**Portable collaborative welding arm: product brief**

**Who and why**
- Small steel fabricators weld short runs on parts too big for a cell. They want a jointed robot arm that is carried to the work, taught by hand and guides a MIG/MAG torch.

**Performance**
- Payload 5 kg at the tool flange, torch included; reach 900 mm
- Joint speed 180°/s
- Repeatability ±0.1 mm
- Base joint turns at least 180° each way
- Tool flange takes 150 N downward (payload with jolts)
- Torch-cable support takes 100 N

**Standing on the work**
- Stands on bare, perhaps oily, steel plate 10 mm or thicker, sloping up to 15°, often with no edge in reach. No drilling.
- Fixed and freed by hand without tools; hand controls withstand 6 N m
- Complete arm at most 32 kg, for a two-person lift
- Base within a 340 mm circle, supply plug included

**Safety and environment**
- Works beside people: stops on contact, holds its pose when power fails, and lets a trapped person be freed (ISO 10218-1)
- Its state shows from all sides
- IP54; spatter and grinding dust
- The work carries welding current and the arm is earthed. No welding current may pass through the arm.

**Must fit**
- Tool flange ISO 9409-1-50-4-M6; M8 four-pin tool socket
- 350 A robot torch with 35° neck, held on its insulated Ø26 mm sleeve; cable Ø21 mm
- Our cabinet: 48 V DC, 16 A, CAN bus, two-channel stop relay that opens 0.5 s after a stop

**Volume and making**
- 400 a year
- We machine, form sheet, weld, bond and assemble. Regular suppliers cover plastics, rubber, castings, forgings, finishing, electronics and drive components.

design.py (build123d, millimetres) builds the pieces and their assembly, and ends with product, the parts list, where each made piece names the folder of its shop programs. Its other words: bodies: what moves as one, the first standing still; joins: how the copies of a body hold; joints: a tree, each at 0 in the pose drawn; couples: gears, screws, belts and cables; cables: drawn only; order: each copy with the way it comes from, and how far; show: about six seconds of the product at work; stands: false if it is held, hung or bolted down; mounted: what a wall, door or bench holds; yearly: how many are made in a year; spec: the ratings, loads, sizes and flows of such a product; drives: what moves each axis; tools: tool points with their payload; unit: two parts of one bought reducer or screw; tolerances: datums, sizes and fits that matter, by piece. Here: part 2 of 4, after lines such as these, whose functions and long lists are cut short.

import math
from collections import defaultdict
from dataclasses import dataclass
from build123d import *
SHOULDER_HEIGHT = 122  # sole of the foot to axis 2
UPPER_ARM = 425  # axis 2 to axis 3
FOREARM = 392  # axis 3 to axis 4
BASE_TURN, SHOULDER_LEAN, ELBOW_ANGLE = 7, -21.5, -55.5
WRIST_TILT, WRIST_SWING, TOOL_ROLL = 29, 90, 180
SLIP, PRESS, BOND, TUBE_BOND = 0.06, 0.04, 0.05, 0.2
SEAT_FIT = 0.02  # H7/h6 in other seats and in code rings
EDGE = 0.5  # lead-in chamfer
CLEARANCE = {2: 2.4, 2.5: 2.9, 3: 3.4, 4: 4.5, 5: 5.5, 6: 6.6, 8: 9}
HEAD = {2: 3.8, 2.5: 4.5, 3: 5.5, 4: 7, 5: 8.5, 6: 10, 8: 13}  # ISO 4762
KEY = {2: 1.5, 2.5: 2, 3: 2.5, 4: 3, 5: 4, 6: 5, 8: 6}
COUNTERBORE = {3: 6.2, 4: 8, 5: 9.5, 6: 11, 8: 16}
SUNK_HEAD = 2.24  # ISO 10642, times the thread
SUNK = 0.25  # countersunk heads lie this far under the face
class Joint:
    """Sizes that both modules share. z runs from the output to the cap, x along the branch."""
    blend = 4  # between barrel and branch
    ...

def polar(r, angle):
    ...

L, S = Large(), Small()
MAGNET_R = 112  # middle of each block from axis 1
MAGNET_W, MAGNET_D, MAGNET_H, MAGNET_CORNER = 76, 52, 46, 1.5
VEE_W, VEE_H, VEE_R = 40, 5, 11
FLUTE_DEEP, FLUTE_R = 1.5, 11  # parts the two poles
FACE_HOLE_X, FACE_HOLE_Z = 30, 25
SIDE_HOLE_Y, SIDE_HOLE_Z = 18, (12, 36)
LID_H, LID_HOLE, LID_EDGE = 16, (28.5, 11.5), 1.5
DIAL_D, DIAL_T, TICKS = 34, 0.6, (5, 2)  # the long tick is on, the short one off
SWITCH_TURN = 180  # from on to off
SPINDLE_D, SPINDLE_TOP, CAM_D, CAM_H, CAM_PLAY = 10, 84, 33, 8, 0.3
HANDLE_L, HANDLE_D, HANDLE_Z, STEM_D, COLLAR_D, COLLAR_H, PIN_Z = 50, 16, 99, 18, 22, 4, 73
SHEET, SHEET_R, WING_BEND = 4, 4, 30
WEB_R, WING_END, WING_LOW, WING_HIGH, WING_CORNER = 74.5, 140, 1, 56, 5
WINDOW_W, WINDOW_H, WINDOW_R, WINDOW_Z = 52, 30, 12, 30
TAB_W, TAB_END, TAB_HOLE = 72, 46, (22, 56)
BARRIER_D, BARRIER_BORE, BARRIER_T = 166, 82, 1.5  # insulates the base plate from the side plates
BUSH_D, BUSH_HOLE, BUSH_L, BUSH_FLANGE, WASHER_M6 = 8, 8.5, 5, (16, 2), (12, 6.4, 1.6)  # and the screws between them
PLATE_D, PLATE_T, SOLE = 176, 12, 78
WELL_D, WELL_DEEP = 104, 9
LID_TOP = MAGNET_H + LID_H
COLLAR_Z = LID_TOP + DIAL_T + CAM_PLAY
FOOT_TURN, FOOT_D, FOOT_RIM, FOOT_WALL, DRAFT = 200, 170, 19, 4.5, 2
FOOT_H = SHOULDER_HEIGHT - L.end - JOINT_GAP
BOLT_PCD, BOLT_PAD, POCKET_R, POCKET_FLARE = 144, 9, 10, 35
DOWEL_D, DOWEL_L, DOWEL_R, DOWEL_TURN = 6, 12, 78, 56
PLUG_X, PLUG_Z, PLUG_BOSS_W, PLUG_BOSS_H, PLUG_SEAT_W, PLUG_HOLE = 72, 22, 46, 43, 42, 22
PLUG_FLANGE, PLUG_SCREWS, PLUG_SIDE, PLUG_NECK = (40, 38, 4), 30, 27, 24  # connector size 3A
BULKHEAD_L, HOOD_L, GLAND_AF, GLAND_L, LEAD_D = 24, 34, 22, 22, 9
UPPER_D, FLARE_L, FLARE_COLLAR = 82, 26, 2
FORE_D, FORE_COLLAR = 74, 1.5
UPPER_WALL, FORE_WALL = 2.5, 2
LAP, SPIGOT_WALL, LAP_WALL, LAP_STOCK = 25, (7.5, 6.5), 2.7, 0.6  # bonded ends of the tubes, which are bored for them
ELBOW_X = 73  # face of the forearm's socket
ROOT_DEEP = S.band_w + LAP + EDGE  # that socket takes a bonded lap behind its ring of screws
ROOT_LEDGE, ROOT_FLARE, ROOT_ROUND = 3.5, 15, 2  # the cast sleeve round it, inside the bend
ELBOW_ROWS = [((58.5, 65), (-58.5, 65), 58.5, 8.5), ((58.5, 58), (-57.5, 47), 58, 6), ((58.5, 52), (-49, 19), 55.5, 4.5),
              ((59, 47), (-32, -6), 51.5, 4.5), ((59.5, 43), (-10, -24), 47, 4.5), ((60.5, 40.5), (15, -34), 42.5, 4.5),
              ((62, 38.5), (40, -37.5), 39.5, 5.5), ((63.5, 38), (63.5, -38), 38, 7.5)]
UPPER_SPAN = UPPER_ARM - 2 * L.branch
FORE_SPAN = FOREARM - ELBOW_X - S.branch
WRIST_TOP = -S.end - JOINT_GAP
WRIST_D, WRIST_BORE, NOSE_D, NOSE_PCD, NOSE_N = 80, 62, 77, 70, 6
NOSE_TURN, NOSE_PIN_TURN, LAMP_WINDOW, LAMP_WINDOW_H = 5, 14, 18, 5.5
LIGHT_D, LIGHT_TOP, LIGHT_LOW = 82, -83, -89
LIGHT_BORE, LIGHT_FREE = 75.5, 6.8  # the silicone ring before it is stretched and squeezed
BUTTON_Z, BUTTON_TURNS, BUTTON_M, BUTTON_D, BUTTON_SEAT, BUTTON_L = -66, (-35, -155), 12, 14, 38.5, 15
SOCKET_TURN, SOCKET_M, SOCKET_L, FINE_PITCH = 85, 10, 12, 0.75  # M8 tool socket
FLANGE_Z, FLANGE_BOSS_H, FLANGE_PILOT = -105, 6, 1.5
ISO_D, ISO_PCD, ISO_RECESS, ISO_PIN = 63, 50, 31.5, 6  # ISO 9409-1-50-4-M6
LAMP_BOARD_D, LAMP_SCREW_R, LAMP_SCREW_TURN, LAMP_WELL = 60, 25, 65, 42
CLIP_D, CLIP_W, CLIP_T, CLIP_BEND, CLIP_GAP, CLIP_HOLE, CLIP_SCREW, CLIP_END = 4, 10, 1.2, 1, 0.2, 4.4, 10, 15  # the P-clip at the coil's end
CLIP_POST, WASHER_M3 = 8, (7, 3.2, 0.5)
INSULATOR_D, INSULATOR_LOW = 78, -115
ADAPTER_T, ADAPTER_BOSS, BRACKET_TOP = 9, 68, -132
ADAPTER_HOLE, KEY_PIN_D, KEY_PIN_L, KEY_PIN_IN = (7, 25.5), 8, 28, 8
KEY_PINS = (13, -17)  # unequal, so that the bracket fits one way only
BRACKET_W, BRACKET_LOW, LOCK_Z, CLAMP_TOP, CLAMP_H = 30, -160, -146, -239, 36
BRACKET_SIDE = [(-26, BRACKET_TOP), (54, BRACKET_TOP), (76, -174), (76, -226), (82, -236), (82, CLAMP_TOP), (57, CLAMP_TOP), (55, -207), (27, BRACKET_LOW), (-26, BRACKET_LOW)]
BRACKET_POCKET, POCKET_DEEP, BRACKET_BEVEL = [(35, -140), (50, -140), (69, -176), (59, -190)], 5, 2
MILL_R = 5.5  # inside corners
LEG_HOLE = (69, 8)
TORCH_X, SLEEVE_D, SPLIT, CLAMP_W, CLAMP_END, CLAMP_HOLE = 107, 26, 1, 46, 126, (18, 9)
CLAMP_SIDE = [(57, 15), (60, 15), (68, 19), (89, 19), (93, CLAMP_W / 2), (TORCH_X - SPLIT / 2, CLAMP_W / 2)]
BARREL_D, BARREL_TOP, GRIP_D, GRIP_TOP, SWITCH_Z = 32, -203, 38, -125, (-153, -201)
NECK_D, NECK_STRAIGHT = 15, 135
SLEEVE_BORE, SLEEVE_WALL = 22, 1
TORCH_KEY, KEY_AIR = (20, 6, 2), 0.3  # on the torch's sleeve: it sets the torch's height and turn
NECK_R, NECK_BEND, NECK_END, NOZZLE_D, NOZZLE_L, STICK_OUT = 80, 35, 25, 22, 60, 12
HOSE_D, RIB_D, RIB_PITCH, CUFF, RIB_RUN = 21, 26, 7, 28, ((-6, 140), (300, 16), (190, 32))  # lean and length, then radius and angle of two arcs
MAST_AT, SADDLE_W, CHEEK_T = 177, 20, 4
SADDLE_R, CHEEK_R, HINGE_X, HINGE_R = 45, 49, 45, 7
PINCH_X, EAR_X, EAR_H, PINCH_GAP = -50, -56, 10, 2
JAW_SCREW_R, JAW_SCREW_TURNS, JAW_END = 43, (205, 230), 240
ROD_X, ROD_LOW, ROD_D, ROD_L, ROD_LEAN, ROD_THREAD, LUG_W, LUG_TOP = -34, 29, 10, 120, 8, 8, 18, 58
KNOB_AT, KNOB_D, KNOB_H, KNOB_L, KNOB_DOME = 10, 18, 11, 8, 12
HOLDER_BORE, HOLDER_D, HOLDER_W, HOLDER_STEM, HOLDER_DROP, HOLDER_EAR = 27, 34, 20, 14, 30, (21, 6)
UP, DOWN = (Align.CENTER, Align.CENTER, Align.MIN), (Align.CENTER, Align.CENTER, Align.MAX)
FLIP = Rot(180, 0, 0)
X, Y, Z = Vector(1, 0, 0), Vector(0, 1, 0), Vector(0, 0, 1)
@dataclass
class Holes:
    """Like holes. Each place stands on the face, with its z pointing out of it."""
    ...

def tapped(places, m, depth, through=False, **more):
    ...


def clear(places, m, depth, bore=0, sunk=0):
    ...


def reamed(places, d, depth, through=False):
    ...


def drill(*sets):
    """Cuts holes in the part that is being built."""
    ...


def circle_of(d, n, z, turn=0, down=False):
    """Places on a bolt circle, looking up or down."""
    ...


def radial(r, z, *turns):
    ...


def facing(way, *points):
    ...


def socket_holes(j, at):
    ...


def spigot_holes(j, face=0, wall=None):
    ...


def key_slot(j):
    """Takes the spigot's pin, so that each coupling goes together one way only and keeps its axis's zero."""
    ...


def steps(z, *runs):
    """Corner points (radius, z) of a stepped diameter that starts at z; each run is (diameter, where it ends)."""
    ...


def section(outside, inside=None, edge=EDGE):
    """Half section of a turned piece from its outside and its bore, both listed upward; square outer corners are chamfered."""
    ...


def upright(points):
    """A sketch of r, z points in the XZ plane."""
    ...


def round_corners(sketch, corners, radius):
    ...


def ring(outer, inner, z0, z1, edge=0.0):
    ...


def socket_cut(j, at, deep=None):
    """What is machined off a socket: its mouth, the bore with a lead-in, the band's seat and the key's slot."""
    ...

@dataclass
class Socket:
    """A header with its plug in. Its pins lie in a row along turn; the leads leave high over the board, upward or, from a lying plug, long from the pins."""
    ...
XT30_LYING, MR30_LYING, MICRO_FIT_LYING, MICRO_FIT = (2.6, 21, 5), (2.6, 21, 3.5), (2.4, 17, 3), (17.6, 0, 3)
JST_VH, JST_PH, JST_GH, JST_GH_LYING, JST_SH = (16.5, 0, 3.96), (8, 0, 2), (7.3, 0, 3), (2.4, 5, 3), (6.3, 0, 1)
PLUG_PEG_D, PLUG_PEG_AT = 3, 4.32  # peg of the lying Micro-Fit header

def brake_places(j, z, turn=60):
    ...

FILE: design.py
def encoder_reader(j):
    """One board on three feet reads the ring below it and the ring above."""
    foot, top = j.brake_z + j.brake_h, j.reader_z + j.reader_t
    with BuildPart() as part:
        add(ring(j.brake_d, j.tube_d + 2, j.reader_z, top))
        with Locations(*brake_places(j, foot, 0)):
            Cylinder(2.4, j.reader_z - foot, align=UP)
        with Locations((0, j.code_d / 2 - 3, top - j.reader_t / 2)):
            Box(5, 5, j.reader_t + j.code_gap)
        with Locations((0, 3 - j.brake_d / 2, j.reader_z)):
            Box(8, 4, 3, align=DOWN)  # its plug
        drill(clear(brake_places(j, top, 0), 2, top - foot))
    return part.part


# ================================================================ standard parts
def hex_socket(z, across, deep):
    with BuildSketch(Plane.XY.offset(z - deep)) as key:
        RegularPolygon(across / 2, 6, major_radius=False)
    extrude(key.sketch, amount=deep, mode=Mode.SUBTRACT)


def shank(m, length):
    return [(0, -length), (0.39 * m, -length), (m / 2, 0.11 * m - length)]


def cap_screw(m, length):
    with BuildPart() as part:
        revolve(upright(shank(m, length) + [(m / 2, 0), (HEAD[m] / 2, 0), (HEAD[m] / 2, 0.9 * m), (HEAD[m] / 2 - 0.1 * m, m), (0, m)]), Axis.Z)
        hex_socket(m, KEY[m], 0.55 * m)
    return part.part


def sunk_screw(m, length):
    with BuildPart() as part:
        revolve(upright(shank(m, length) + [(m / 2, (1 - SUNK_HEAD) * m / 2), (SUNK_HEAD * m / 2, 0), (0, 0)]), Axis.Z)
        hex_socket(0, {3: 2, 4: 2.5, 5: 3, 6: 4}[m], 0.44 * m)
    return part.part


def button_screw(m, length):
    with BuildPart() as part:
        revolve(upright(shank(m, length) + [(m / 2, 0), (0.875 * m, 0), (0.875 * m, 0.08 * m), (0.79 * m, 0.22 * m), (0.6 * m, 0.42 * m), (0.38 * m, 0.55 * m), (0, 0.55 * m)]), Axis.Z)
        hex_socket(0.55 * m, 5, 0.33 * m)
    return part.part


def set_screw(m, length):
    with BuildPart() as part:
        revolve(upright(shank(m, length) + [(m / 2, 0), (0, 0)]), Axis.Z)
        hex_socket(0, 0.45 * m, 0.8 * m)
    return part.part


def lock_nut():
    with BuildPart() as part:
        with BuildSketch():
            RegularPolygon(3.5, 6, major_radius=False)
        extrude(amount=3.2)
        with Locations((0, 0, 3.2)):
            Cone(3.3, 2.8, 1.8, align=UP)
        Cylinder(2, 5, align=UP, mode=Mode.SUBTRACT)
    return part.part


def dowel(d, length):
    with BuildPart() as part:
        Cylinder(d / 2, length, align=UP)
        chamfer(part.edges().filter_by(GeomType.CIRCLE), 0.1 * d)
    return part.part


def standoff(length):
    with BuildPart() as part:
        with BuildSketch():
            RegularPolygon(Joint.post_af / 2, 6, major_radius=False, rotation=30)
        extrude(amount=length)
        Cylinder(1.5, Joint.stud, align=DOWN)
        with Locations((0, 0, length)):
            Cylinder(1.5, Joint.stud, align=DOWN, mode=Mode.SUBTRACT)
    return part.part


# ================================================================ magnetic base; each bought magnet's -y points outward
def corners(x, y):
    return [(a * x, b * y) for a, b in ((1, 1), (-1, 1), (-1, -1), (1, -1))]


MAGNET_HOLES = dict(
    sides=tapped([p for side in (1, -1) for p in facing((side, 0, 0), *[(side * MAGNET_W / 2, y, z) for y in (SIDE_HOLE_Y, -SIDE_HOLE_Y) for z in SIDE_HOLE_Z])], 5, 8.5),
    face=tapped(facing((0, -1, 0), *[(x, -MAGNET_D / 2, FACE_HOLE_Z) for x in (FACE_HOLE_X, -FACE_HOLE_X)]), 5, 8),
    lid=tapped(facing((0, 0, 1), *[(x, y, MAGNET_H) for x, y in corners(*LID_HOLE)]), 4, 6))
LID_HOLES = clear(facing((0, 0, 1), *[(x, y, LID_TOP) for x, y in corners(*LID_HOLE)]), 4, LID_H, 5)


def make_magnet_body():
    """Two pole cheeks with a vee in the sole."""
    with BuildPart() as part:
        with BuildSketch():
            RectangleRounded(MAGNET_W, MAGNET_D, MAGNET_CORNER)
            with GridLocations(0, MAGNET_D + 2 * (FLUTE_R - FLUTE_DEEP), 1, 2):
                Circle(FLUTE_R, mode=Mode.SUBTRACT)
        extrude(amount=MAGNET_H)
        with BuildSketch(Plane.XZ) as vee:
            Polygon((-VEE_W, -VEE_H), (VEE_W, -VEE_H), (0, VEE_H), align=None)
            round_corners(vee, [(0, VEE_H)], VEE_R)
        extrude(amount=MAGNET_D, both=True, mode=Mode.SUBTRACT)
        drill(*MAGNET_HOLES.values())
    return part.part


def make_magnet_lid():
    """It holds the stops and the lock, which lets the handle leave on only while it is pushed down. They are left out"""
    with BuildPart() as part:
        with BuildSketch(Plane.XY.offset(MAGNET_H)):
            RectangleRounded(MAGNET_W, MAGNET_D, MAGNET_CORNER + 1)
        extrude(amount=LID_H)
        fillet(part.edges().group_by(Axis.Z)[-1], LID_EDGE)
        with Locations((0, 0, MAGNET_H)):
            Cylinder(CAM_D / 2 + CAM_PLAY, CAM_H + CAM_PLAY, align=UP, mode=Mode.SUBTRACT)
            Cylinder(SPINDLE_D / 2, LID_H, align=UP, mode=Mode.SUBTRACT)
        drill(LID_HOLES)
    return part.part


def make_magnet_dial():
    with BuildPart() as part:
        add(ring(DIAL_D, SPINDLE_D + 1, LID_TOP, LID_TOP + DIAL_T))
        for turn, long in zip((-90, SWITCH_TURN - 90), TICKS):
            with Locations(Rot(0, 0, turn) * Pos(DIAL_D / 2 - 0.5, 0, LID_TOP + DIAL_T / 2)):
                Box(long, 1, DIAL_T, align=(Align.MAX, Align.CENTER, Align.MIN), mode=Mode.SUBTRACT)
    return part.part


POINTER = facing((0, -1, 0), (0, -STEM_D / 2, PIN_Z))[0]  # the handle's pin shows on one side only, and stands over the tick


def make_magnet_spindle():
    with BuildPart() as part:
        revolve(upright(section(steps(MAGNET_H, (CAM_D, MAGNET_H + CAM_H), (SPINDLE_D - SLIP, SPINDLE_TOP)))), Axis.Z)
        drill(reamed([POINTER], 3, STEM_D, True))
    return part.part


def make_handle():
    with BuildPart() as part:
        with Locations((0, 0, HANDLE_Z)):
            Cylinder(HANDLE_D / 2, HANDLE_L, rotation=(0, 90, 0))
        fillet(part.edges().filter_by(GeomType.CIRCLE), 2.5)
        low = COLLAR_Z + COLLAR_H
        revolve(upright([(0, low), (STEM_D / 2, low), (STEM_D / 2, HANDLE_Z - 10), (HANDLE_D / 2 - 1, HANDLE_Z - 2), (0, HANDLE_Z - 2)]), Axis.Z)
        with Locations((0, 0, SPINDLE_TOP + 1)):
            Cylinder(SPINDLE_D / 2, SPINDLE_TOP, align=DOWN, mode=Mode.SUBTRACT)
        drill(reamed([POINTER], 3, 16))
    return part.part


WING_FACE = MAGNET_W / 2 + SHEET
WING_ROOT = (WEB_R - WING_FACE * math.cos(math.radians(WING_BEND))) / math.sin(math.radians(WING_BEND))
WEB_HALF = WING_ROOT * math.cos(math.radians(WING_BEND)) - WING_FACE * math.sin(math.radians(WING_BEND))
PLATE_LOW = SOLE - PLATE_T
TAB_TOP = PLATE_LOW - BARRIER_T
TAB_PLACES = facing((0, 0, -1), *[(x, -TAB_HOLE[1], TAB_TOP - SHEET) for x in (TAB_HOLE[0], -TAB_HOLE[0])])


def make_side_plate():
    """A windowed web with a wing on each of two magnets and a tab under the base plate. The web looks toward -y."""
    wing = Rot(0, 0, 90 - WING_BEND)  # the frame of the magnet at +x
    tip, inner_tip, inner_root = ((wing * Pos(x, y)).position for x, y in ((-WING_FACE, -WING_END), (SHEET - WING_FACE, -WING_END), (SHEET - WING_FACE, -WING_ROOT + SHEET * math.tan(math.radians(WING_BEND / 2)))))
    with BuildPart() as part:
        with BuildSketch(Plane.XY.offset(WING_LOW)) as plan:
            Polygon((0, -WEB_R), (WEB_HALF, -WEB_R), (tip.X, tip.Y), (inner_tip.X, inner_tip.Y), (inner_root.X, inner_root.Y), (0, SHEET - WEB_R), align=None)
            round_corners(plan, [(WEB_HALF, -WEB_R)], SHEET_R)
            round_corners(plan, [(inner_root.X, inner_root.Y)], SHEET_R + SHEET)
        extrude(amount=WING_HIGH - WING_LOW)
        fillet([e for e in part.edges() if abs(e.length - SHEET) < 1e-3 and e.center().X > WEB_HALF + 20], WING_CORNER)
        drill(clear([wing * p for p in facing((-1, 0, 0), *[(-WING_FACE, y - MAGNET_R, z) for y in (SIDE_HOLE_Y, -SIDE_HOLE_Y) for z in SIDE_HOLE_Z])], 5, SHEET))
        mirror(about=Plane.YZ)
        with BuildSketch(Plane.YZ) as tab:
            Polygon((-WEB_R, WING_HIGH), (SHEET - WEB_R, WING_HIGH), (SHEET - WEB_R, TAB_TOP - SHEET), (-TAB_END, TAB_TOP - SHEET), (-TAB_END, TAB_TOP), (-WEB_R, TAB_TOP), align=None)
            round_corners(tab, [(SHEET - WEB_R, TAB_TOP - SHEET)], SHEET_R)
            round_corners(tab, [(-WEB_R, TAB_TOP)], SHEET_R + SHEET)
        extrude(amount=TAB_W / 2, both=True)
        with BuildSketch(Plane.XZ.offset(WEB_R)):
            with Locations((0, WINDOW_Z)):
                RectangleRounded(WINDOW_W, WINDOW_H, WINDOW_R)
        extrude(amount=-SHEET, mode=Mode.SUBTRACT)
        drill(Holes(TAB_PLACES, BUSH_HOLE, SHEET, True))
    return part.part


MAGNETS = [Rot(0, 0, a) * Pos(0, -MAGNET_R, 0) for a in (0, 120, 240)]
SIDES = [Rot(0, 0, a) for a in (60, 180, 300)]
FOOT = Pos(0, 0, SOLE) * Rot(0, 0, FOOT_TURN)
BASE_HOLES = dict(
    bolts=tapped(circle_of(BOLT_PCD, 4, SOLE, FOOT_TURN + 45), 8, PLATE_T, True),
    tabs=tapped([side * p * Pos(0, 0, -SHEET - BARRIER_T - PLATE_T) * FLIP for side in SIDES for p in TAB_PLACES], 6, PLATE_T, True),
    dowels=reamed(circle_of(2 * DOWEL_R, 2, SOLE, FOOT_TURN + DOWEL_TURN), DOWEL_D - 0.02, PLATE_T, True))

BASE_SECTION = section(steps(PLATE_LOW, (PLATE_D, SOLE)), [(0, PLATE_LOW), (0, SOLE - WELL_DEEP), *steps(SOLE - WELL_DEEP, (WELL_D, SOLE))])


def make_base_plate():
    with BuildPart() as part:
        revolve(upright(BASE_SECTION), Axis.Z)
        drill(*BASE_HOLES.values())
    return part.part


def make_base_insulator():
    """The magnets and side plates stand on the work, in the welding circuit; this ring and six bushes part them from the earthed arm."""
    with BuildPart() as part:
        with BuildSketch():
            Circle(BARRIER_D / 2)
            Circle(BARRIER_BORE / 2, mode=Mode.SUBTRACT)
            with Locations(*[(p.position.X, p.position.Y) for p in BASE_HOLES["tabs"].places]):
                Circle(BUSH_HOLE / 2, mode=Mode.SUBTRACT)
        extrude(amount=BARRIER_T)
    return part.part


def make_insulating_bush():
    """Its flange stands on z = 0."""
    with BuildPart() as part:
        revolve(upright(section(steps(-BUSH_L, (BUSH_D, 0), (BUSH_FLANGE[0], BUSH_FLANGE[1])), steps(-BUSH_L, (6.2, BUSH_FLANGE[1])), 0.2)), Axis.Z)
    return part.part


# ================================================================ foot and plug
def bolt_pockets(grow, z):
    """Four flared pockets round the bolts, with draft; grown, the lugs that carry them."""
    r = POCKET_R + grow
    nose = (BOLT_PCD / 2 - r / math.sin(math.radians(POCKET_FLARE)), 0)
    x, y = polar(80, POCKET_FLARE)
    with BuildPart() as pockets:
        with BuildSketch(Plane.XY.offset(z)) as plan:
            Polygon(nose, (nose[0] + x, -y), (nose[0] + x, y), align=None)
            round_corners(plan, [nose], r)
        extrude(amount=FOOT_H - z, taper=-DRAFT)
    return [Rot(0, 0, a) * pockets.part for a in (45, 135, 225, 315)]


def foot_skin(stock=0.0):
    """A cone with four bolt pockets and a boss for the plug; with stock, as it is cast."""
    lean, neck, face = math.tan(math.radians(DRAFT)), FOOT_H - L.band_w, PLUG_X + 1
    with BuildPart() as skin:
        revolve(upright([(0, -stock), (FOOT_D / 2 + lean * stock, -stock), (FOOT_D / 2 - lean * FOOT_RIM, FOOT_RIM), (L.band_d / 2 + 0.5, neck - 0.5),
                         (L.band_d / 2 - 0.5, FOOT_H + stock), (0, FOOT_H + stock)]), Axis.Z)
        with BuildSketch(Plane.XY.offset(PLUG_BOSS_H)):
            with Locations((face + 5, 0)):
                Rectangle(30, PLUG_BOSS_W, align=(Align.MAX, Align.CENTER))
        extrude(amount=FOOT_RIM - PLUG_BOSS_H - 2, taper=-DRAFT)
        with BuildSketch(Plane.XY.offset(-5)):
            with Locations((face + lean * (PLUG_BOSS_H + 5), 0)):
                RectangleRounded(40, PLUG_BOSS_W + 4, 4, align=(Align.MIN, Align.CENTER))
        extrude(amount=FOOT_H, taper=-DRAFT, mode=Mode.SUBTRACT)
        add(bolt_pockets(0, BOLT_PAD + 1), mode=Mode.SUBTRACT)
    return skin.part


def foot_room():
    inner, lean = FOOT_D / 2 - FOOT_WALL - 0.5, math.tan(math.radians(DRAFT))
    with BuildPart() as room:
        revolve(upright([(0, -5), (inner + 5 * lean, -5), (inner - lean * FOOT_RIM, FOOT_RIM - 2), (L.bore_r + 0.7, FOOT_H - L.band_w - 1.5),
                         (L.bore_r, FOOT_H + 5), (0, FOOT_H + 5)]), Axis.Z)
        add(bolt_pockets(FOOT_WALL - 0.5, -6), mode=Mode.SUBTRACT)
        with BuildSketch(Plane.XY.offset(-6)):
            with Locations((PLUG_X - 6, 0)):
                Rectangle(40, BOLT_PCD * 0.7, align=(Align.MIN, Align.CENTER))
        extrude(amount=FOOT_H, taper=-DRAFT, mode=Mode.SUBTRACT)
    return room.part


FOOT_SOCKET = Pos(0, 0, FOOT_H)
PLUG = Pos(PLUG_X, 0, PLUG_Z) * Rot(0, 90, 0) * Rot(0, 0, 90)  # z points out of the foot, y up
FOOT_HOLES = dict(
    bolts=clear(circle_of(BOLT_PCD, 4, BOLT_PAD + 1, 45), 8, BOLT_PAD + 1, 1),
    dowels=reamed(circle_of(2 * DOWEL_R, 2, 0, DOWEL_TURN, down=True), DOWEL_D + 0.02, DOWEL_L / 2 + 0.5),
    plug=tapped([PLUG * Pos(x, 0, 0) for x in (PLUG_SCREWS / 2, -PLUG_SCREWS / 2)], 3, 9, True),
    ring=socket_holes(L, FOOT_SOCKET))


def make_foot():
    with BuildPart() as part:
        add(foot_skin())
        add(foot_room(), mode=Mode.SUBTRACT)
        add(socket_cut(L, FOOT_SOCKET), mode=Mode.SUBTRACT)
        with Locations(PLUG):
            Box(PLUG_SEAT_W, 2 * PLUG_Z + 2, 6, align=UP, mode=Mode.SUBTRACT)
            Cylinder(PLUG_HOLE / 2, 16, align=DOWN, mode=Mode.SUBTRACT)
        drill(*FOOT_HOLES.values())
    return part.part


PLUG_HOLES = clear([Pos(x, 0, PLUG_FLANGE[2]) for x in (PLUG_SCREWS / 2, -PLUG_SCREWS / 2)], 3, PLUG_FLANGE[2])


def make_bulkhead():
    """Flanged housing of the rectangular connector, with its insert."""
    with BuildPart() as part:
        with BuildSketch():
            RectangleRounded(*PLUG_FLANGE[:2], 3)
        extrude(amount=PLUG_FLANGE[2])
        with BuildSketch():
            RectangleRounded(PLUG_NECK, PLUG_SIDE, 3)
        extrude(amount=BULKHEAD_L)
        Cylinder(PLUG_HOLE / 2 - 0.5, 8, align=DOWN)
        with Locations((0, 0, BULKHEAD_L)):
            Box(21, 21, 12, align=DOWN, mode=Mode.SUBTRACT)
        drill(PLUG_HOLES)
    return part.part


def make_hood():
    with BuildPart() as part:
        with BuildSketch(Plane.XY.offset(BULKHEAD_L)):
            RectangleRounded(PLUG_SIDE + 2, PLUG_SIDE + 2, 3)
        extrude(amount=12)
        with BuildSketch(Plane.XY.offset(BULKHEAD_L + 12)):
            RectangleRounded(PLUG_SIDE - 1, PLUG_SIDE - 1, 3)
        extrude(amount=HOOD_L - 12, taper=2)
        with Locations((0, 0, BULKHEAD_L)):
            Box(20.9, 20.9, 11.5, align=DOWN)
        with Locations((0, 0, BULKHEAD_L + 8)):
            Cylinder(2, PLUG_SIDE + 7, rotation=(0, 90, 0))  # latch pins
    return part.part


def make_latch():
    """The bail turns on the bulkhead and hooks over the hood's pins."""
    side, pivot, pin = PLUG_SIDE / 2 + 1.2, BULKHEAD_L - 11, BULKHEAD_L + 8
    with BuildPart() as part:
        with BuildSketch(Plane.YZ.offset(side)):
            with Locations((0, (pivot + pin) / 2)):
                SlotCenterToCenter(pin - pivot, 8, rotation=90)
            with Locations((0, pin - 4)):
                Rectangle(side + 1, 7, align=(Align.MIN, Align.MAX))
            with Locations((0, pin)):
                Circle(2, mode=Mode.SUBTRACT)
        extrude(amount=1)
        with BuildSketch(Plane.YZ.offset(PLUG_NECK / 2)):
            with Locations((0, pivot)):
                Circle(2.5)
        extrude(amount=side + 2 - PLUG_NECK / 2)
        with Locations((0, side, pin - 4)):
            Box(side, 1, 7, align=(Align.MIN, Align.MIN, Align.MAX))
        mirror(about=Plane.YZ)
    return part.part


def make_gland():
    low = BULKHEAD_L + HOOD_L
    with BuildPart() as part:
        revolve(upright([(LEAD_D / 2, low), (10, low), (10, low + GLAND_L - 4), (7, low + GLAND_L), (LEAD_D / 2, low + GLAND_L)]), Axis.Z)
        for z, high in ((0, 4), (8, 9)):
            with BuildSketch(Plane.XY.offset(low + z)):
                RegularPolygon(GLAND_AF / 2, 6, major_radius=False)
                Circle(9, mode=Mode.SUBTRACT)
            extrude(amount=high)
    return part.part


# ================================================================ upper arm, elbow, forearm
FLARE_R = ((L.branch_d - UPPER_D) ** 2 / 4 + (FLARE_L - FLARE_COLLAR) ** 2) / (L.branch_d - UPPER_D)
UPPER_LAP_D = UPPER_D - 2 * UPPER_WALL + LAP_STOCK - TUBE_BOND
FLARE_SECTION = section(
    steps(EDGE - L.band_w, (L.spigot_d, 0), (L.branch_d, FLARE_COLLAR)) + [(UPPER_D / 2, FLARE_L)] + steps(FLARE_L, (UPPER_LAP_D, FLARE_L + LAP)),
    steps(EDGE - L.band_w, (L.socket_d - 2 * SPIGOT_WALL[0], FLARE_COLLAR)) + steps(FLARE_L - 6, (UPPER_LAP_D - 2 * LAP_WALL, FLARE_L + LAP)))
FLARE_ARC = ((L.branch_d / 2, FLARE_COLLAR), (UPPER_D / 2, FLARE_L))
FLARE_HOLES = spigot_holes(L, wall=SPIGOT_WALL[0])


def make_flare():
    """Trumpet end of the upper arm."""
    k = FLARE_SECTION.index(FLARE_ARC[1])
    with BuildPart() as part:
        with BuildSketch(Plane.XZ):
            with BuildLine():
                Polyline(*FLARE_SECTION[k:], *FLARE_SECTION[:k])
                RadiusArc(*FLARE_ARC, FLARE_R)
            make_face()
        revolve(axis=Axis.Z)
        drill(*FLARE_HOLES.values())
    return part.part


def link_section(d, wall, low, high):
    """Drawn tube, bored true at both ends."""
    bore = d - 2 * wall
    return section(steps(low, (d, high)), steps(low, (bore + LAP_STOCK, low + LAP + 1), (bore, high - LAP - 1), (bore + LAP_STOCK, high)), 0.3)


UPPER_TUBE_SECTION = link_section(UPPER_D, UPPER_WALL, FLARE_L, UPPER_SPAN - FLARE_L)
FORE_TUBE_SECTION = link_section(FORE_D, FORE_WALL, FORE_COLLAR, FORE_SPAN - FORE_COLLAR)


def make_upper_tube():
    with BuildPart() as part:
        revolve(upright(UPPER_TUBE_SECTION), Axis.Z)
    return part.part


def make_forearm_tube():
    with BuildPart() as part:
        revolve(upright(FORE_TUBE_SECTION), Axis.Z)
    return part.part


FORE_LAP_D = FORE_D - 2 * FORE_WALL + LAP_STOCK - TUBE_BOND
FORE_COLLAR_AND_LAP = (FORE_D, FORE_COLLAR), (FORE_LAP_D, FORE_COLLAR + LAP)
FORE_END_BORE = (S.socket_d - 2 * SPIGOT_WALL[1], 2), (FORE_LAP_D - 2 * LAP_WALL, FORE_COLLAR + LAP)
FORE_END_SECTION = section(steps(EDGE - S.band_w, (S.spigot_d, 0), *FORE_COLLAR_AND_LAP), steps(EDGE - S.band_w, *FORE_END_BORE), 0.4)
FORE_END_HOLES = spigot_holes(S, wall=SPIGOT_WALL[1])


def make_forearm_end():
    with BuildPart() as part:
        revolve(upright(FORE_END_SECTION), Axis.Z)
        drill(*FORE_END_HOLES.values())
    return part.part


ROOT_LAP_D, ROOT_END = S.socket_d - TUBE_BOND, -S.band_w - LAP
FORE_ROOT_SECTION = section([(ROOT_LAP_D / 2, ROOT_END), (ROOT_LAP_D / 2, -S.band_w), *steps(1 - S.band_w, (S.spigot_d, 0), *FORE_COLLAR_AND_LAP)],
                            steps(ROOT_END, (ROOT_LAP_D - 2 * LAP_WALL, EDGE - S.band_w), *FORE_END_BORE), 0.4)


def make_forearm_root():
    """The elbow's 200 N m are too much for a wrist-size ring of screws, so a lap carries them: 2.4 MPa in 0.1 of epoxy, on blasted faces.
    The lap goes in first; the land behind it centres it, and drives the epoxy into the gap."""
    with BuildPart() as part:
        revolve(upright(FORE_ROOT_SECTION), Axis.Z)
        drill(*FORE_END_HOLES.values())
    return part.part


ELBOW_SOCKETS = [(L, Pos(0, 0, L.branch)), (S, Location(Plane(origin=(ELBOW_X, 0, 0), x_dir=(0, 0, 1), z_dir=(1, 0, 0))))]


ELBOW_DEPTHS = (L.band_w, ROOT_DEEP)


def root_sleeve():
    """Runs from the forearm's socket into the bend, and flares toward the wall."""
    end, inner, outer = -ROOT_DEEP - ROOT_LEDGE, S.bore_r - 0.2, S.seat_d / 2
    with BuildPart() as sleeve:
        with BuildSketch(Plane.XZ) as half:
            Polygon((inner, end), (outer, end), (outer - end * math.tan(math.radians(ROOT_FLARE)), 0), (inner, 0), align=None)
            round_corners(half, [(inner, end), (outer, end)], ROOT_ROUND)
        revolve(axis=Axis.Z)
    return ELBOW_SOCKETS[1][1] * sleeve.part


def elbow_body(hollow=False, reach=0.0):
    """The bend through its sections, with a straight end at each socket; hollow gives the room inside."""
    with BuildPart() as body:
        for (x0, z0), (x1, z1), half, wall in ELBOW_ROWS:
            across = Vector(x0 - x1, 0, z0 - z1)
            with BuildSketch(Plane(origin=((x0 + x1) / 2, 0, (z0 + z1) / 2), x_dir=across, z_dir=across.cross(Vector(0, 1, 0)))):
                Ellipse(across.length / 2 - wall * hollow, half - wall * hollow)
        loft()
        if hollow:
            add(root_sleeve(), mode=Mode.SUBTRACT)
        for j, at in ELBOW_SOCKETS:
            with Locations(at * Pos(0, 0, -j.band_w)):
                Cylinder(j.bore_r - 0.2 if hollow else j.branch_d / 2 - 0.2, j.band_w + reach, align=UP)
    return body.part


ELBOW_HOLES = [socket_holes(j, at) for j, at in ELBOW_SOCKETS]


def make_elbow():
    with BuildPart() as part:
        add(elbow_body())
        add(elbow_body(True, 5), mode=Mode.SUBTRACT)
        for (j, at), deep in zip(ELBOW_SOCKETS, ELBOW_DEPTHS):
            add(socket_cut(j, at, deep), mode=Mode.SUBTRACT)
        drill(*ELBOW_HOLES)
    return part.part


# ================================================================ wrist band and tool flange
WRIST_SOCKET = Pos(0, 0, WRIST_TOP)
WRIST_SECTION = section(steps(LIGHT_LOW, (NOSE_D, LIGHT_TOP), (WRIST_D, WRIST_TOP - S.band_w), (S.seat_d, WRIST_TOP)),
                        steps(LIGHT_LOW, (WRIST_BORE, WRIST_TOP - S.band_w), (S.socket_d, WRIST_TOP)), 0.4)
WRIST_PORTS = [(turn, BUTTON_M) for turn in BUTTON_TURNS] + [(SOCKET_TURN, SOCKET_M)]
WRIST_HOLES = dict(nose=tapped(circle_of(NOSE_PCD, NOSE_N, LIGHT_LOW, NOSE_TURN, down=True), 3, 6.5), ring=socket_holes(S, WRIST_SOCKET),
                   dowel=reamed(circle_of(NOSE_PCD, 1, LIGHT_LOW, NOSE_PIN_TURN, down=True), S.key_d + SEAT_FIT, S.key_l - S.key_in + 1))
WINDOW_TURN = NOSE_TURN + 180 / NOSE_N


def make_wrist_band():
    """Carries the teaching buttons and the tool socket; three side-view lamps look through each of six windows into the light ring."""
    with BuildPart() as part:
        revolve(upright(WRIST_SECTION), Axis.Z)
        with Locations((0, 0, LIGHT_LOW)):
            with PolarLocations(NOSE_PCD / 2, NOSE_N, WINDOW_TURN):
                Box(LAMP_WINDOW, LAMP_WINDOW, LAMP_WINDOW_H, align=UP, mode=Mode.SUBTRACT)
        add(WRIST_SOCKET * key_slot(S), mode=Mode.SUBTRACT)
        for turn, m in WRIST_PORTS:
            with Locations(*radial(BUTTON_SEAT, BUTTON_Z, turn)):
                Cylinder(BUTTON_D / 2 + 0.5, 3, align=UP, mode=Mode.SUBTRACT)
                Cylinder(m / 2, 12, align=DOWN, mode=Mode.SUBTRACT)
        drill(*WRIST_HOLES.values())
    return part.part


def make_light_ring():
    """Opal silicone: it spreads the light and seals the windows."""
    return ring(LIGHT_D, LIGHT_BORE, LIGHT_LOW, LIGHT_LOW + LIGHT_FREE)


LAMP_Z = LIGHT_LOW + FLANGE_PILOT
LAMP_BOARD = Pos(0, 0, LAMP_Z) * Rot(0, 0, LAMP_SCREW_TURN)  # x points to the clip
COIL_R = LAMP_SCREW_R - CLIP_SCREW
CLIP = LAMP_BOARD * Pos(COIL_R, 0, Joint.board_t + CLIP_POST)
WRIST_INLETS = {"power": Socket((-2.5, -12), 0, *MICRO_FIT_LYING), "signal": Socket((-12, 0), 0, *JST_GH_LYING)}  # they lie flat, under the coil
TOOL_FLANGE_HOLES = dict(
    nose=clear(circle_of(NOSE_PCD, NOSE_N, FLANGE_Z + FLANGE_BOSS_H, NOSE_TURN, down=True), 3, LIGHT_LOW - FLANGE_Z - FLANGE_BOSS_H, 3.4),
    tool=tapped(circle_of(ISO_PCD, 4, FLANGE_Z, 45, down=True), 6, 9.5),
    pin=reamed(circle_of(ISO_PCD, 1, FLANGE_Z, down=True), ISO_PIN, 7),
    dowel=reamed(circle_of(NOSE_PCD, 1, LIGHT_LOW, NOSE_PIN_TURN), S.key_d - 0.02, S.key_in + 0.5),
    board=tapped(circle_of(2 * LAMP_SCREW_R, 2, LAMP_Z, LAMP_SCREW_TURN), 3, 7.5))
TOOL_FLANGE_SECTION = [(0, FLANGE_Z + 6), *section(steps(FLANGE_Z, (ISO_D - 0.02, FLANGE_Z + FLANGE_BOSS_H), (WRIST_D, LIGHT_LOW), (WRIST_BORE - SEAT_FIT, LAMP_Z)),
                                                   steps(FLANGE_Z, (ISO_RECESS, FLANGE_Z + 6)) + [(0, FLANGE_Z + 6), (0, LAMP_Z - 5)] + steps(LAMP_Z - 5, (LAMP_WELL, LAMP_Z)), 0.4)][1:]


def make_tool_flange():
    with BuildPart() as part:
        revolve(upright(TOOL_FLANGE_SECTION), Axis.Z)
        drill(*TOOL_FLANGE_HOLES.values())
    return part.part


def make_wrist_board():
    with BuildPart() as part:
        with BuildSketch():
            Circle(LAMP_BOARD_D / 2)
            with PolarLocations(LAMP_SCREW_R, 2):
                Circle(1.6, mode=Mode.SUBTRACT)
            with Locations(WRIST_INLETS["power"].pole(0) + Y * PLUG_PEG_AT):
                Circle(PLUG_PEG_D / 2, mode=Mode.SUBTRACT)
        extrude(amount=Joint.board_t)
    return part.part


def make_lead_clip():
    """Closed on the three leads, a bundle of 4.2, which run along y. It keeps twist and pull off their plugs."""
    r, b = (CLIP_D + CLIP_T) / 2, CLIP_BEND + CLIP_T / 2
    loop, leg = r + CLIP_T / 2, 1.5 * CLIP_T + CLIP_GAP
    fall = math.degrees(math.asin((loop - leg - b) / (r + b)))
    knee = polar(r + b, fall)[0]
    with BuildPart() as part:
        with BuildLine(Plane.XZ) as path:
            Line((CLIP_END, CLIP_T / 2), (0, CLIP_T / 2))
            CenterArc((0, loop), r, -90, -270 - fall)
            CenterArc((knee, leg + b), b, 180 - fall, 90 + fall)
            Line((knee, leg), (CLIP_END, leg))
        with BuildSketch(Plane(origin=(CLIP_END, 0, CLIP_T / 2), x_dir=(0, 1, 0), z_dir=(-1, 0, 0))):
            Rectangle(CLIP_W, CLIP_T)
        sweep(path=path.line)
        with Locations((CLIP_SCREW, 0)):
            Cylinder(CLIP_HOLE / 2, 2 * CLIP_D, mode=Mode.SUBTRACT)
        fillet(part.edges().filter_by(Axis.Z).group_by(Axis.X)[-1], 0.4 * CLIP_W)
    return part.part


def make_button():
    with BuildPart() as part:
        revolve(upright([(0, -BUTTON_L), (4, -BUTTON_L), (4, -10), (BUTTON_M / 2, -10), (BUTTON_M / 2, 0), (BUTTON_D / 2, 0), (BUTTON_D / 2, 1.2), (BUTTON_D / 2 - 1, 2),
                         (4.6, 2), (4.6, 1), (4.3, 1), (4.3, 2.4), (0, 2.4)]), Axis.Z)
    return part.part


def make_tool_socket():
    with BuildPart() as part:
        revolve(upright([(0, -SOCKET_L), (SOCKET_M / 2, -SOCKET_L), (SOCKET_M / 2, 0), (6.5, 0), (6.5, 3), (4, 3), (4, -4), (2.7, -4), (2.7, 2.5), (0, 2.5)]), Axis.Z)
        with Locations((0, 0, 2.5)):
            with PolarLocations(1.75, 4, 45):
                Cylinder(0.5, 6, align=DOWN, mode=Mode.SUBTRACT)
    return part.part


# ================================================================ torch mount
INSULATOR_TOP = FLANGE_Z + FLANGE_BOSS_H - 0.5
INSULATOR_T = FLANGE_Z - INSULATOR_LOW
INSULATOR_SECTION = section(steps(INSULATOR_LOW, (INSULATOR_D, INSULATOR_TOP)), steps(INSULATOR_LOW, (ISO_RECESS, FLANGE_Z), (ISO_D + 0.1, INSULATOR_TOP)))

INSULATOR_SUNK = 1.5  # keeps the screw heads clear of the adapter
INSULATOR_HOLES = dict(
    flange=clear(circle_of(ISO_PCD, 4, INSULATOR_LOW, 45, down=True), 6, INSULATOR_T, sunk=INSULATOR_SUNK),
    pin=reamed(circle_of(ISO_PCD, 1, FLANGE_Z), ISO_PIN + 0.02, 6.5),
    adapter=tapped(facing((0, 0, -1), *[(x, y, INSULATOR_LOW) for x, y in corners(*ADAPTER_HOLE)]), 4, INSULATOR_T, True))


def make_insulator():
    """Flange screws and adapter screws don't meet, and the dowel's hole is blind, so no welding current reaches the bearings."""
    with BuildPart() as part:
        revolve(upright(INSULATOR_SECTION), Axis.Z)
        drill(*INSULATOR_HOLES.values())
    return part.part


ADAPTER_H = INSULATOR_LOW - BRACKET_TOP
ADAPTER_SECTION = section(steps(BRACKET_TOP, (ADAPTER_BOSS, INSULATOR_LOW - ADAPTER_T), (INSULATOR_D, INSULATOR_LOW), (ISO_RECESS - 0.1, INSULATOR_LOW + 3)), edge=0.8)
ADAPTER_HOLES = dict(
    screws=clear([p * Pos(0, 0, ADAPTER_H) for p in INSULATOR_HOLES["adapter"].places], 4, ADAPTER_H, sunk=SUNK),
    middle=tapped(facing((0, 0, -1), (0, 0, BRACKET_TOP)), 8, ADAPTER_H + 3, True),
    pins=reamed(facing((0, 0, -1), *[(x, 0, BRACKET_TOP) for x in KEY_PINS]), KEY_PIN_D - 0.02, KEY_PIN_IN + 1))


def make_adapter():
    with BuildPart() as part:
        revolve(upright(ADAPTER_SECTION), Axis.Z)
        drill(*ADAPTER_HOLES.values())
    return part.part


BRACKET_T = BRACKET_TOP - BRACKET_LOW
LEG_PLACES = [(LEG_HOLE[0], y) for y in (LEG_HOLE[1], -LEG_HOLE[1])]
BRACKET_HOLES = dict(
    pins=reamed(facing((0, 0, 1), *[(x, 0, BRACKET_TOP) for x in KEY_PINS]), KEY_PIN_D + 0.02, KEY_PIN_L - KEY_PIN_IN + 1),
    middle=clear(facing((0, 0, 1), (0, 0, BRACKET_TOP)), 8, BRACKET_T),
    lock=tapped(facing((0, -1, 0), (KEY_PINS[0], -BRACKET_W / 2, LOCK_Z)), 5, (BRACKET_W - KEY_PIN_D) / 2 + 1, True, bore=(COUNTERBORE[5], 5.5)),
    leg=tapped(facing((0, 0, -1), *[(x, y, CLAMP_TOP) for x, y in LEG_PLACES]), 6, 12.5))


def make_bracket():
    with BuildPart() as part:
        with BuildSketch(Plane.XZ) as side:
            Polygon(*BRACKET_SIDE[::-1], align=None)
            round_corners(side, [BRACKET_SIDE[k] for k in (3, 7, 8)], MILL_R)
            round_corners(side, [BRACKET_SIDE[k] for k in (0, 1, 2, 9)], 3)
        extrude(amount=BRACKET_W / 2, both=True)
        chamfer(part.faces().filter_by(Plane.XZ).edges(), BRACKET_BEVEL)
        for y in (BRACKET_W / 2 - POCKET_DEEP, -BRACKET_W / 2):
            with BuildSketch(Plane.XZ.offset(y)) as pocket:
                Polygon(*BRACKET_POCKET[::-1], align=None)
                fillet(pocket.vertices(), 3.5)
            extrude(amount=POCKET_DEEP, mode=Mode.SUBTRACT)
        drill(*BRACKET_HOLES.values())
    return part.part


CLAMP_LOW = CLAMP_TOP - CLAMP_H
CLAMP_PLACES = [(y, CLAMP_TOP - CLAMP_H / 2 + z) for y, z in corners(*CLAMP_HOLE)]
CLAMP_HOLES = dict(leg=clear(facing((0, 0, -1), *[(x, y, CLAMP_LOW) for x, y in LEG_PLACES]), 6, CLAMP_H, 7),
                   cap=tapped(facing((1, 0, 0), *[(TORCH_X - SPLIT / 2, y, z) for y, z in CLAMP_PLACES]), 4, 8))
CLAMP_CAP_HOLES = clear(facing((1, 0, 0), *[(CLAMP_END, y, z) for y, z in CLAMP_PLACES]), 4, CLAMP_END - TORCH_X - SPLIT / 2, 6)


def torch_key(play=0.0, deeper=0.0):
    """Stands out of the torch's sleeve toward the clamp block; with play, its pocket."""
    long, wide, high = TORCH_KEY
    with BuildPart() as key:
        with BuildSketch(Plane.YZ.offset(1 - SLEEVE_D / 2)):
            with Locations((0, CLAMP_TOP - CLAMP_H / 2)):
                SlotOverall(long + play, wide + play, rotation=90)
        extrude(amount=-1 - high - deeper)
    return key.part


def make_clamp_block():
    with BuildPart() as part:
        with BuildSketch(Plane.XY.offset(CLAMP_LOW)) as plan:
            Polygon(*[(x, -y) for x, y in CLAMP_SIDE], *CLAMP_SIDE[::-1], align=None)
            round_corners(plan, [(x, side * y) for x, y in (CLAMP_SIDE[1], CLAMP_SIDE[3]) for side in (1, -1)], MILL_R + 1)
            with Locations((TORCH_X, 0)):
                Circle(SLEEVE_D / 2, mode=Mode.SUBTRACT)
        extrude(amount=CLAMP_H)
        add(Pos(TORCH_X, 0, 0) * torch_key(SEAT_FIT, KEY_AIR), mode=Mode.SUBTRACT)
        drill(*CLAMP_HOLES.values())
    return part.part


def make_clamp_cap():
    with BuildPart() as part:
        with BuildSketch(Plane.XY.offset(CLAMP_LOW)):
            with Locations((CLAMP_END, 0)):
                RectangleRounded(CLAMP_END - TORCH_X - SPLIT / 2, CLAMP_W, 0.8, align=(Align.MAX, Align.CENTER))
            with Locations((TORCH_X, 0)):
                Circle(SLEEVE_D / 2, mode=Mode.SUBTRACT)
        extrude(amount=CLAMP_H)
        drill(CLAMP_CAP_HOLES)
    return part.part


# ================================================================ torch, bought; its axis is z
LINER_D = 5
NECK_BEND_Z = CLAMP_LOW - NECK_STRAIGHT
NOZZLE = Pos(-NECK_R, 0, NECK_BEND_Z) * Rot(0, NECK_BEND, 0) * Pos(NECK_R, 0, -NECK_END)  # at the neck's end, z points back


def make_torch_body():
    with BuildPart() as part:
        revolve(upright(section(steps(CLAMP_LOW, (SLEEVE_D - 4, CLAMP_TOP + 1), (BARREL_D, BARREL_TOP - 8), (BARREL_D + 1, BARREL_TOP), (GRIP_D - 2, SWITCH_Z[0] + 8), (GRIP_D, GRIP_TOP)),
                                steps(CLAMP_LOW, (NECK_D, CLAMP_TOP), (LINER_D, GRIP_TOP - 15), (SLEEVE_BORE + 2 * SLEEVE_WALL, GRIP_TOP)), 2)), Axis.Z)
        with Locations(*radial(BARREL_D / 2 - 1, BARREL_TOP - 14, -20)):
            Cylinder(3.5, 7, align=UP)  # clamp screw of the liner
        drill(Holes([p for z in (11, 19) for p in radial(BARREL_D / 2, BARREL_TOP - z, -70)], 2.5, 3))  # for a pin spanner
        add(ring(GRIP_D, BARREL_D - 1, BARREL_TOP - 9, BARREL_TOP - 8), mode=Mode.SUBTRACT)  # seam under the union nut
    return part.part


def make_torch_insulating_sleeve():
    with BuildPart() as part:
        add(ring(SLEEVE_D, SLEEVE_D - 4, CLAMP_LOW, CLAMP_TOP + 1))
        add(torch_key())
    return part.part


def make_torch_switch():
    """Housing of the wire inch button, with the gas nipple under it."""
    with BuildPart() as part:
        with BuildSketch(Plane.XY.offset(SWITCH_Z[1])) as plan:
            with Locations((-7, -5)):
                Rectangle(32, 32)
            chamfer(plan.vertices(), 7)
            Circle(GRIP_D / 2 - 1, mode=Mode.SUBTRACT)
        extrude(amount=SWITCH_Z[0] - SWITCH_Z[1])
        with Locations((-20.5, -5, SWITCH_Z[1])):
            Cylinder(2.4, 22, align=DOWN)
        with Locations((-15, -15, SWITCH_Z[0])):
            Cylinder(2.5, 6, align=UP)  # screw of its cover
    return part.part


def make_torch_neck():
    with BuildPart() as part:
        with BuildLine(Plane.XZ) as path:
            run = Line((0, CLAMP_TOP), (0, NECK_BEND_Z))
            bend = JernArc(run @ 1, (0, -1), NECK_R, -NECK_BEND)
            Line(bend @ 1, bend @ 1 + (bend % 1) * NECK_END)
        with BuildSketch(Plane.XY.offset(CLAMP_TOP)):
            Circle(NECK_D / 2)
            Circle(LINER_D / 2, mode=Mode.SUBTRACT)
        sweep(path=path.wire())
    return part.part


def make_torch_nozzle():
    r = NOZZLE_D / 2
    with BuildPart() as part:
        revolve(upright([(NECK_D / 2, 12), (r, 12), (r, 18 - NOZZLE_L), (r - 2.5, -NOZZLE_L), (r - 4, -NOZZLE_L), (r - 2, 18 - NOZZLE_L), (r - 2, 0), (NECK_D / 2, 0)]), Axis.Z)
    return part.part


def make_torch_tip():
    """Gas diffuser, contact tip and the wire that stands out of it."""
    with BuildPart() as part:
        revolve(upright(section(steps(-NOZZLE_L - STICK_OUT, (1.2, 2 - NOZZLE_L), (8, -28), (13, 0)), edge=1)), Axis.Z)
    return part.part


def rib_places():
    """Along the ribbed sleeve: a straight run, then two arcs that bend it toward the mast. z points along it."""
    (lean, straight), *arcs = RIB_RUN
    at = Pos(0, 0, GRIP_TOP) * Rot(0, -lean, 0)
    places = [at * Pos(0, 0, k * RIB_PITCH) for k in range(round(straight / RIB_PITCH) + 1)]
    for radius, angle in arcs:
        at, step = places[-1], math.degrees(RIB_PITCH / radius)
        places += [at * Pos(-radius, 0, 0) * Rot(0, -step * k, 0) * Pos(radius, 0, 0) for k in range(1, round(angle / step) + 1)]
    return places


def make_torch_sleeve():
    """Corrugated bend protector round the cable's end, with a smooth cuff at the torch."""
    places = rib_places()
    with BuildPart() as part:
        with Locations((0, 0, GRIP_TOP - 15)):
            Cylinder(SLEEVE_BORE / 2 + SLEEVE_WALL, 18, align=UP)
        with Locations(*places[1:]):
            Cylinder(SLEEVE_BORE / 2 + SLEEVE_WALL - 0.2, RIB_PITCH + 2, align=DOWN)
            Cylinder(RIB_D / 2, RIB_PITCH * 0.55, align=DOWN)
        with Locations(places[0] * Pos(0, 0, 2)):
            Cylinder(RIB_D / 2 + 0.5, CUFF, align=UP)
        with BuildLine() as path:
            Spline((0, 0, GRIP_TOP - 16), *[p.position for p in places[2::3]], (places[-1] * Pos(0, 0, 3)).position, tangents=(Z, (places[-1] * Pos(0, 0, 1)).position - places[-1].position))
        with BuildSketch(Plane.XY.offset(GRIP_TOP - 16)):
            Circle(SLEEVE_BORE / 2)
        sweep(path=path.wire(), mode=Mode.SUBTRACT)
    return part.part


# ================================================================ cable mast
TONGUE_T = SADDLE_W - 2 * CHEEK_T
ROD = Pos(ROD_X, ROD_LOW, 1.5) * Rot(-90 - ROD_LEAN, 0, 0)  # z along the rod, y toward the elbow
KNOB = ROD * Pos(0, ROD_D / 2, KNOB_AT) * Rot(-90, 0, 0)  # at the screw's tip, z points out
JAW_PINS = [polar(JAW_SCREW_R, a) for a in JAW_SCREW_TURNS]
SADDLE_HOLES = dict(
    hinge=clear(facing((0, 0, 1), (HINGE_X, 0, TONGUE_T / 2)), 4, TONGUE_T),
    pinch=clear(facing((0, 1, 0), (PINCH_X, EAR_H, 0)), 5, EAR_H),
    rod=Holes([ROD * Pos(0, 0, LUG_TOP - ROD_LOW + 1)], ROD_D + 0.1, LUG_TOP - ROD_LOW + 1),
    knob=tapped([KNOB * Pos(0, 0, 6)], 5, 7, True))


def make_saddle():
    """Upper half of the hinged collar, with the lug that takes the rod."""
    with BuildPart() as part:
        with BuildSketch() as side:
            Circle(SADDLE_R)
            Rectangle(-EAR_X, EAR_H, align=(Align.MAX, Align.MIN))
            with Locations((ROD_X, 0)):
                Rectangle(LUG_W, LUG_TOP, align=(Align.CENTER, Align.MIN))
            split(bisect_by=Plane.XZ, keep=Keep.BOTTOM)
            with Locations((HINGE_X, 0)):
                Circle(HINGE_R)
            Circle(FORE_D / 2, mode=Mode.SUBTRACT)
            offset(amount=MILL_R - 2)
            offset(amount=2 - MILL_R)
        extrude(amount=SADDLE_W / 2, both=True)
        with Locations(*[(HINGE_X, 0, side * (SADDLE_W + TONGUE_T) / 2) for side in (1, -1)]):
            Cylinder(HINGE_R + 5, SADDLE_W, mode=Mode.SUBTRACT)
        drill(*SADDLE_HOLES.values())
    return part.part


def lower_half(bore):
    with BuildSketch() as side:
        Circle(CHEEK_R)
        with Locations((0, -PINCH_GAP)):
            Rectangle(-EAR_X, EAR_H + 6, align=(Align.MAX, Align.MAX))
        split(bisect_by=Plane.XZ.offset(PINCH_GAP), keep=Keep.TOP)
        round_corners(side, [(-math.sqrt(CHEEK_R ** 2 - (EAR_H + 6 + PINCH_GAP) ** 2), -EAR_H - 6 - PINCH_GAP)], MILL_R - 2)
        Circle(bore / 2, mode=Mode.SUBTRACT)
    return side.sketch


def make_cheek():
    with BuildPart() as part:
        with BuildSketch():
            add(lower_half(FORE_D))
            with Locations((HINGE_X, 0)):
                Circle(HINGE_R)
            with Locations((HINGE_X, 0), *JAW_PINS):
                Circle(CLEARANCE[4] / 2, mode=Mode.SUBTRACT)
        extrude(amount=CHEEK_T)
    return part.part


JAW_HOLES = dict(pins=clear(facing((0, 0, 1), *[(x, y, TONGUE_T / 2) for x, y in JAW_PINS]), 4, TONGUE_T),
                 pinch=tapped(facing((0, 1, 0), (PINCH_X, -PINCH_GAP, 0)), 5, EAR_H + 6, True))


def make_jaw():
    """Block between the cheeks, into which the pinch screw draws."""
    with BuildPart() as part:
        with BuildSketch():
            add(lower_half(FORE_D))
            Polygon((0, 0), (2 * EAR_X, 0), polar(-2 * EAR_X, JAW_END), align=None, mode=Mode.INTERSECT)
        extrude(amount=TONGUE_T / 2, both=True)
        drill(*JAW_HOLES.values())
    return part.part


ROD_SECTION = section(steps(0, (ROD_D, ROD_L), (4.5, ROD_L + 2), (6, ROD_L + ROD_THREAD)), edge=0.6)


def make_mast_rod():
    with BuildPart() as part:
        revolve(upright(ROD_SECTION), Axis.Z)
    return part.part


HOLDER = ROD * Pos(0, 0, ROD_L + HOLDER_DROP) * Rot(90, 0, 0)  # z along the cable, y up
HOLDER_HOLES = dict(rod=tapped(facing((0, -1, 0), (0, -HOLDER_DROP, 0)), 6, ROD_THREAD + 1.5),
                    ears=tapped(facing((0, 1, 0), *[(x, 0, 0) for x in (HOLDER_EAR[0], -HOLDER_EAR[0])]), 3, HOLDER_EAR[1], True))
HOLDER_CAP_HOLES = clear(facing((0, 1, 0), *[(x, HOLDER_EAR[1], 0) for x in (HOLDER_EAR[0], -HOLDER_EAR[0])]), 3, HOLDER_EAR[1])


def holder_half(stem):
    with BuildSketch() as side:
        Circle(HOLDER_D / 2)
        Rectangle(2 * HOLDER_EAR[0] + 8, 2 * HOLDER_EAR[1])
        if stem:
            Rectangle(HOLDER_STEM, HOLDER_DROP, align=(Align.CENTER, Align.MAX))
        offset(amount=MILL_R - 2)
        offset(amount=2 - MILL_R)
        Circle(HOLDER_BORE / 2, mode=Mode.SUBTRACT)
        split(bisect_by=Plane.XZ, keep=Keep.TOP if stem else Keep.BOTTOM)
    return side.sketch


def make_holder():
    """The torch cable slides in it."""
    with BuildPart() as part:
        extrude(holder_half(True), amount=HOLDER_W / 2, both=True)
        drill(*HOLDER_HOLES.values())
    return part.part


def make_holder_cap():
    with BuildPart() as part:
        extrude(holder_half(False), amount=HOLDER_W / 2, both=True)
        drill(HOLDER_CAP_HOLES)
    return part.part


def make_knob():
    """Its tip is on z = 0."""
    with BuildPart() as part:
        Cylinder(2.5, KNOB_L, align=UP)
        with BuildSketch(Plane.XY.offset(KNOB_L)):
            Circle(KNOB_D / 2)
            with PolarLocations(KNOB_D / 2 + 1, 8):
                Circle(2, mode=Mode.SUBTRACT)
        extrude(amount=KNOB_H)
        with Locations((0, 0, KNOB_L + KNOB_H - KNOB_DOME)):
            Sphere(KNOB_DOME, mode=Mode.INTERSECT)
    return part.part


# ================================================================ where everything stands
QUARTER = Location(Plane(origin=(0, 0, 0), x_dir=(0, 0, 1), z_dir=(1, 0, 0)))
OUT1 = FOOT * Pos(0, 0, SHOULDER_HEIGHT)
AXIS1 = OUT1 * Rot(0, 0, 90 + BASE_TURN - FOOT_TURN)
OUT2 = AXIS1 * QUARTER * Pos(0, 0, L.offset)
AXIS2 = OUT2 * Rot(0, 0, SHOULDER_LEAN)
AXIS3 = AXIS2 * Pos(UPPER_ARM, 0, 0) * Rot(0, 0, 180)
OUT3 = AXIS3 * Rot(0, 0, ELBOW_ANGLE)
ELBOW = OUT3 * Pos(0, 0, -L.offset)
AXIS4 = ELBOW * Pos(FOREARM, 0, 0) * Rot(0, 180, 0)
OUT4 = AXIS4 * Rot(0, 0, WRIST_TILT)
AXIS5 = OUT4 * Pos(0, 0, -S.offset) * QUARTER
OUT5 = AXIS5 * Rot(0, 0, WRIST_SWING)
AXIS6 = OUT5 * Pos(0, 0, -S.offset) * QUARTER
TOOL = AXIS6 * Rot(0, 0, TOOL_ROLL)
UPPER = AXIS2 * L.socket
FORE = ELBOW * ELBOW_SOCKETS[1][1]
MAST = FORE * Pos(0, 0, MAST_AT - ELBOW_X)
TORCH = TOOL * Pos(TORCH_X, 0, 0)

PLACES, BODIES, JOINS = defaultdict(list), defaultdict(list, base=[]), []


def point(frame, *p):
    return [round(v, 4) for v in (frame * Pos(*p)).position]


def way(frame, d):
    return [round(v, 6) for v in ((frame * Pos(d)).position - frame.position).normalized()]


def fit(piece, body, frame, *places):
    """Sets copies of a piece on a body, and gives their names."""
    names = []
    for place in places or [Pos()]:
        PLACES[piece].append(frame * place)
        names.append(f"{piece}-{len(PLACES[piece])}")
    BODIES[body] += names
    return names


def put(names, frame, side, travel):
    return {"put": names, "from": way(frame, side), "travel": travel}


def stretched(names):
    return {"put": names, "in_place": "opened"}  # rubber rings are stretched or folded into place


def screws(m, length, body, frame, places, kind="Cap screw"):
    """Sets screws, and gives the steps that drive them: one for all that come from the same side."""
    by_side = defaultdict(list)
    for place in places:
        by_side[tuple(round(v, 4) for v in way(frame * place, Z))] += fit(f"{kind} M{m}x{length}", body, frame, place)
    return [{"put": names, "from": list(side), "travel": length + 10} for side, names in by_side.items()]


def join(how, first, *others):
    JOINS.extend([a, b, how] for other in others for a in first for b in other)


def key_pin(j, body, mouth, spigot):
    """Presses the pin into a spigot whose socket has its mouth here."""
    pin = fit(f"{j.name} key pin", body, mouth, *radial(j.socket_d / 2 - j.key_in, -j.key_d, 0))
    join("press", spigot, pin)
    return put(pin, mouth, X, 15)
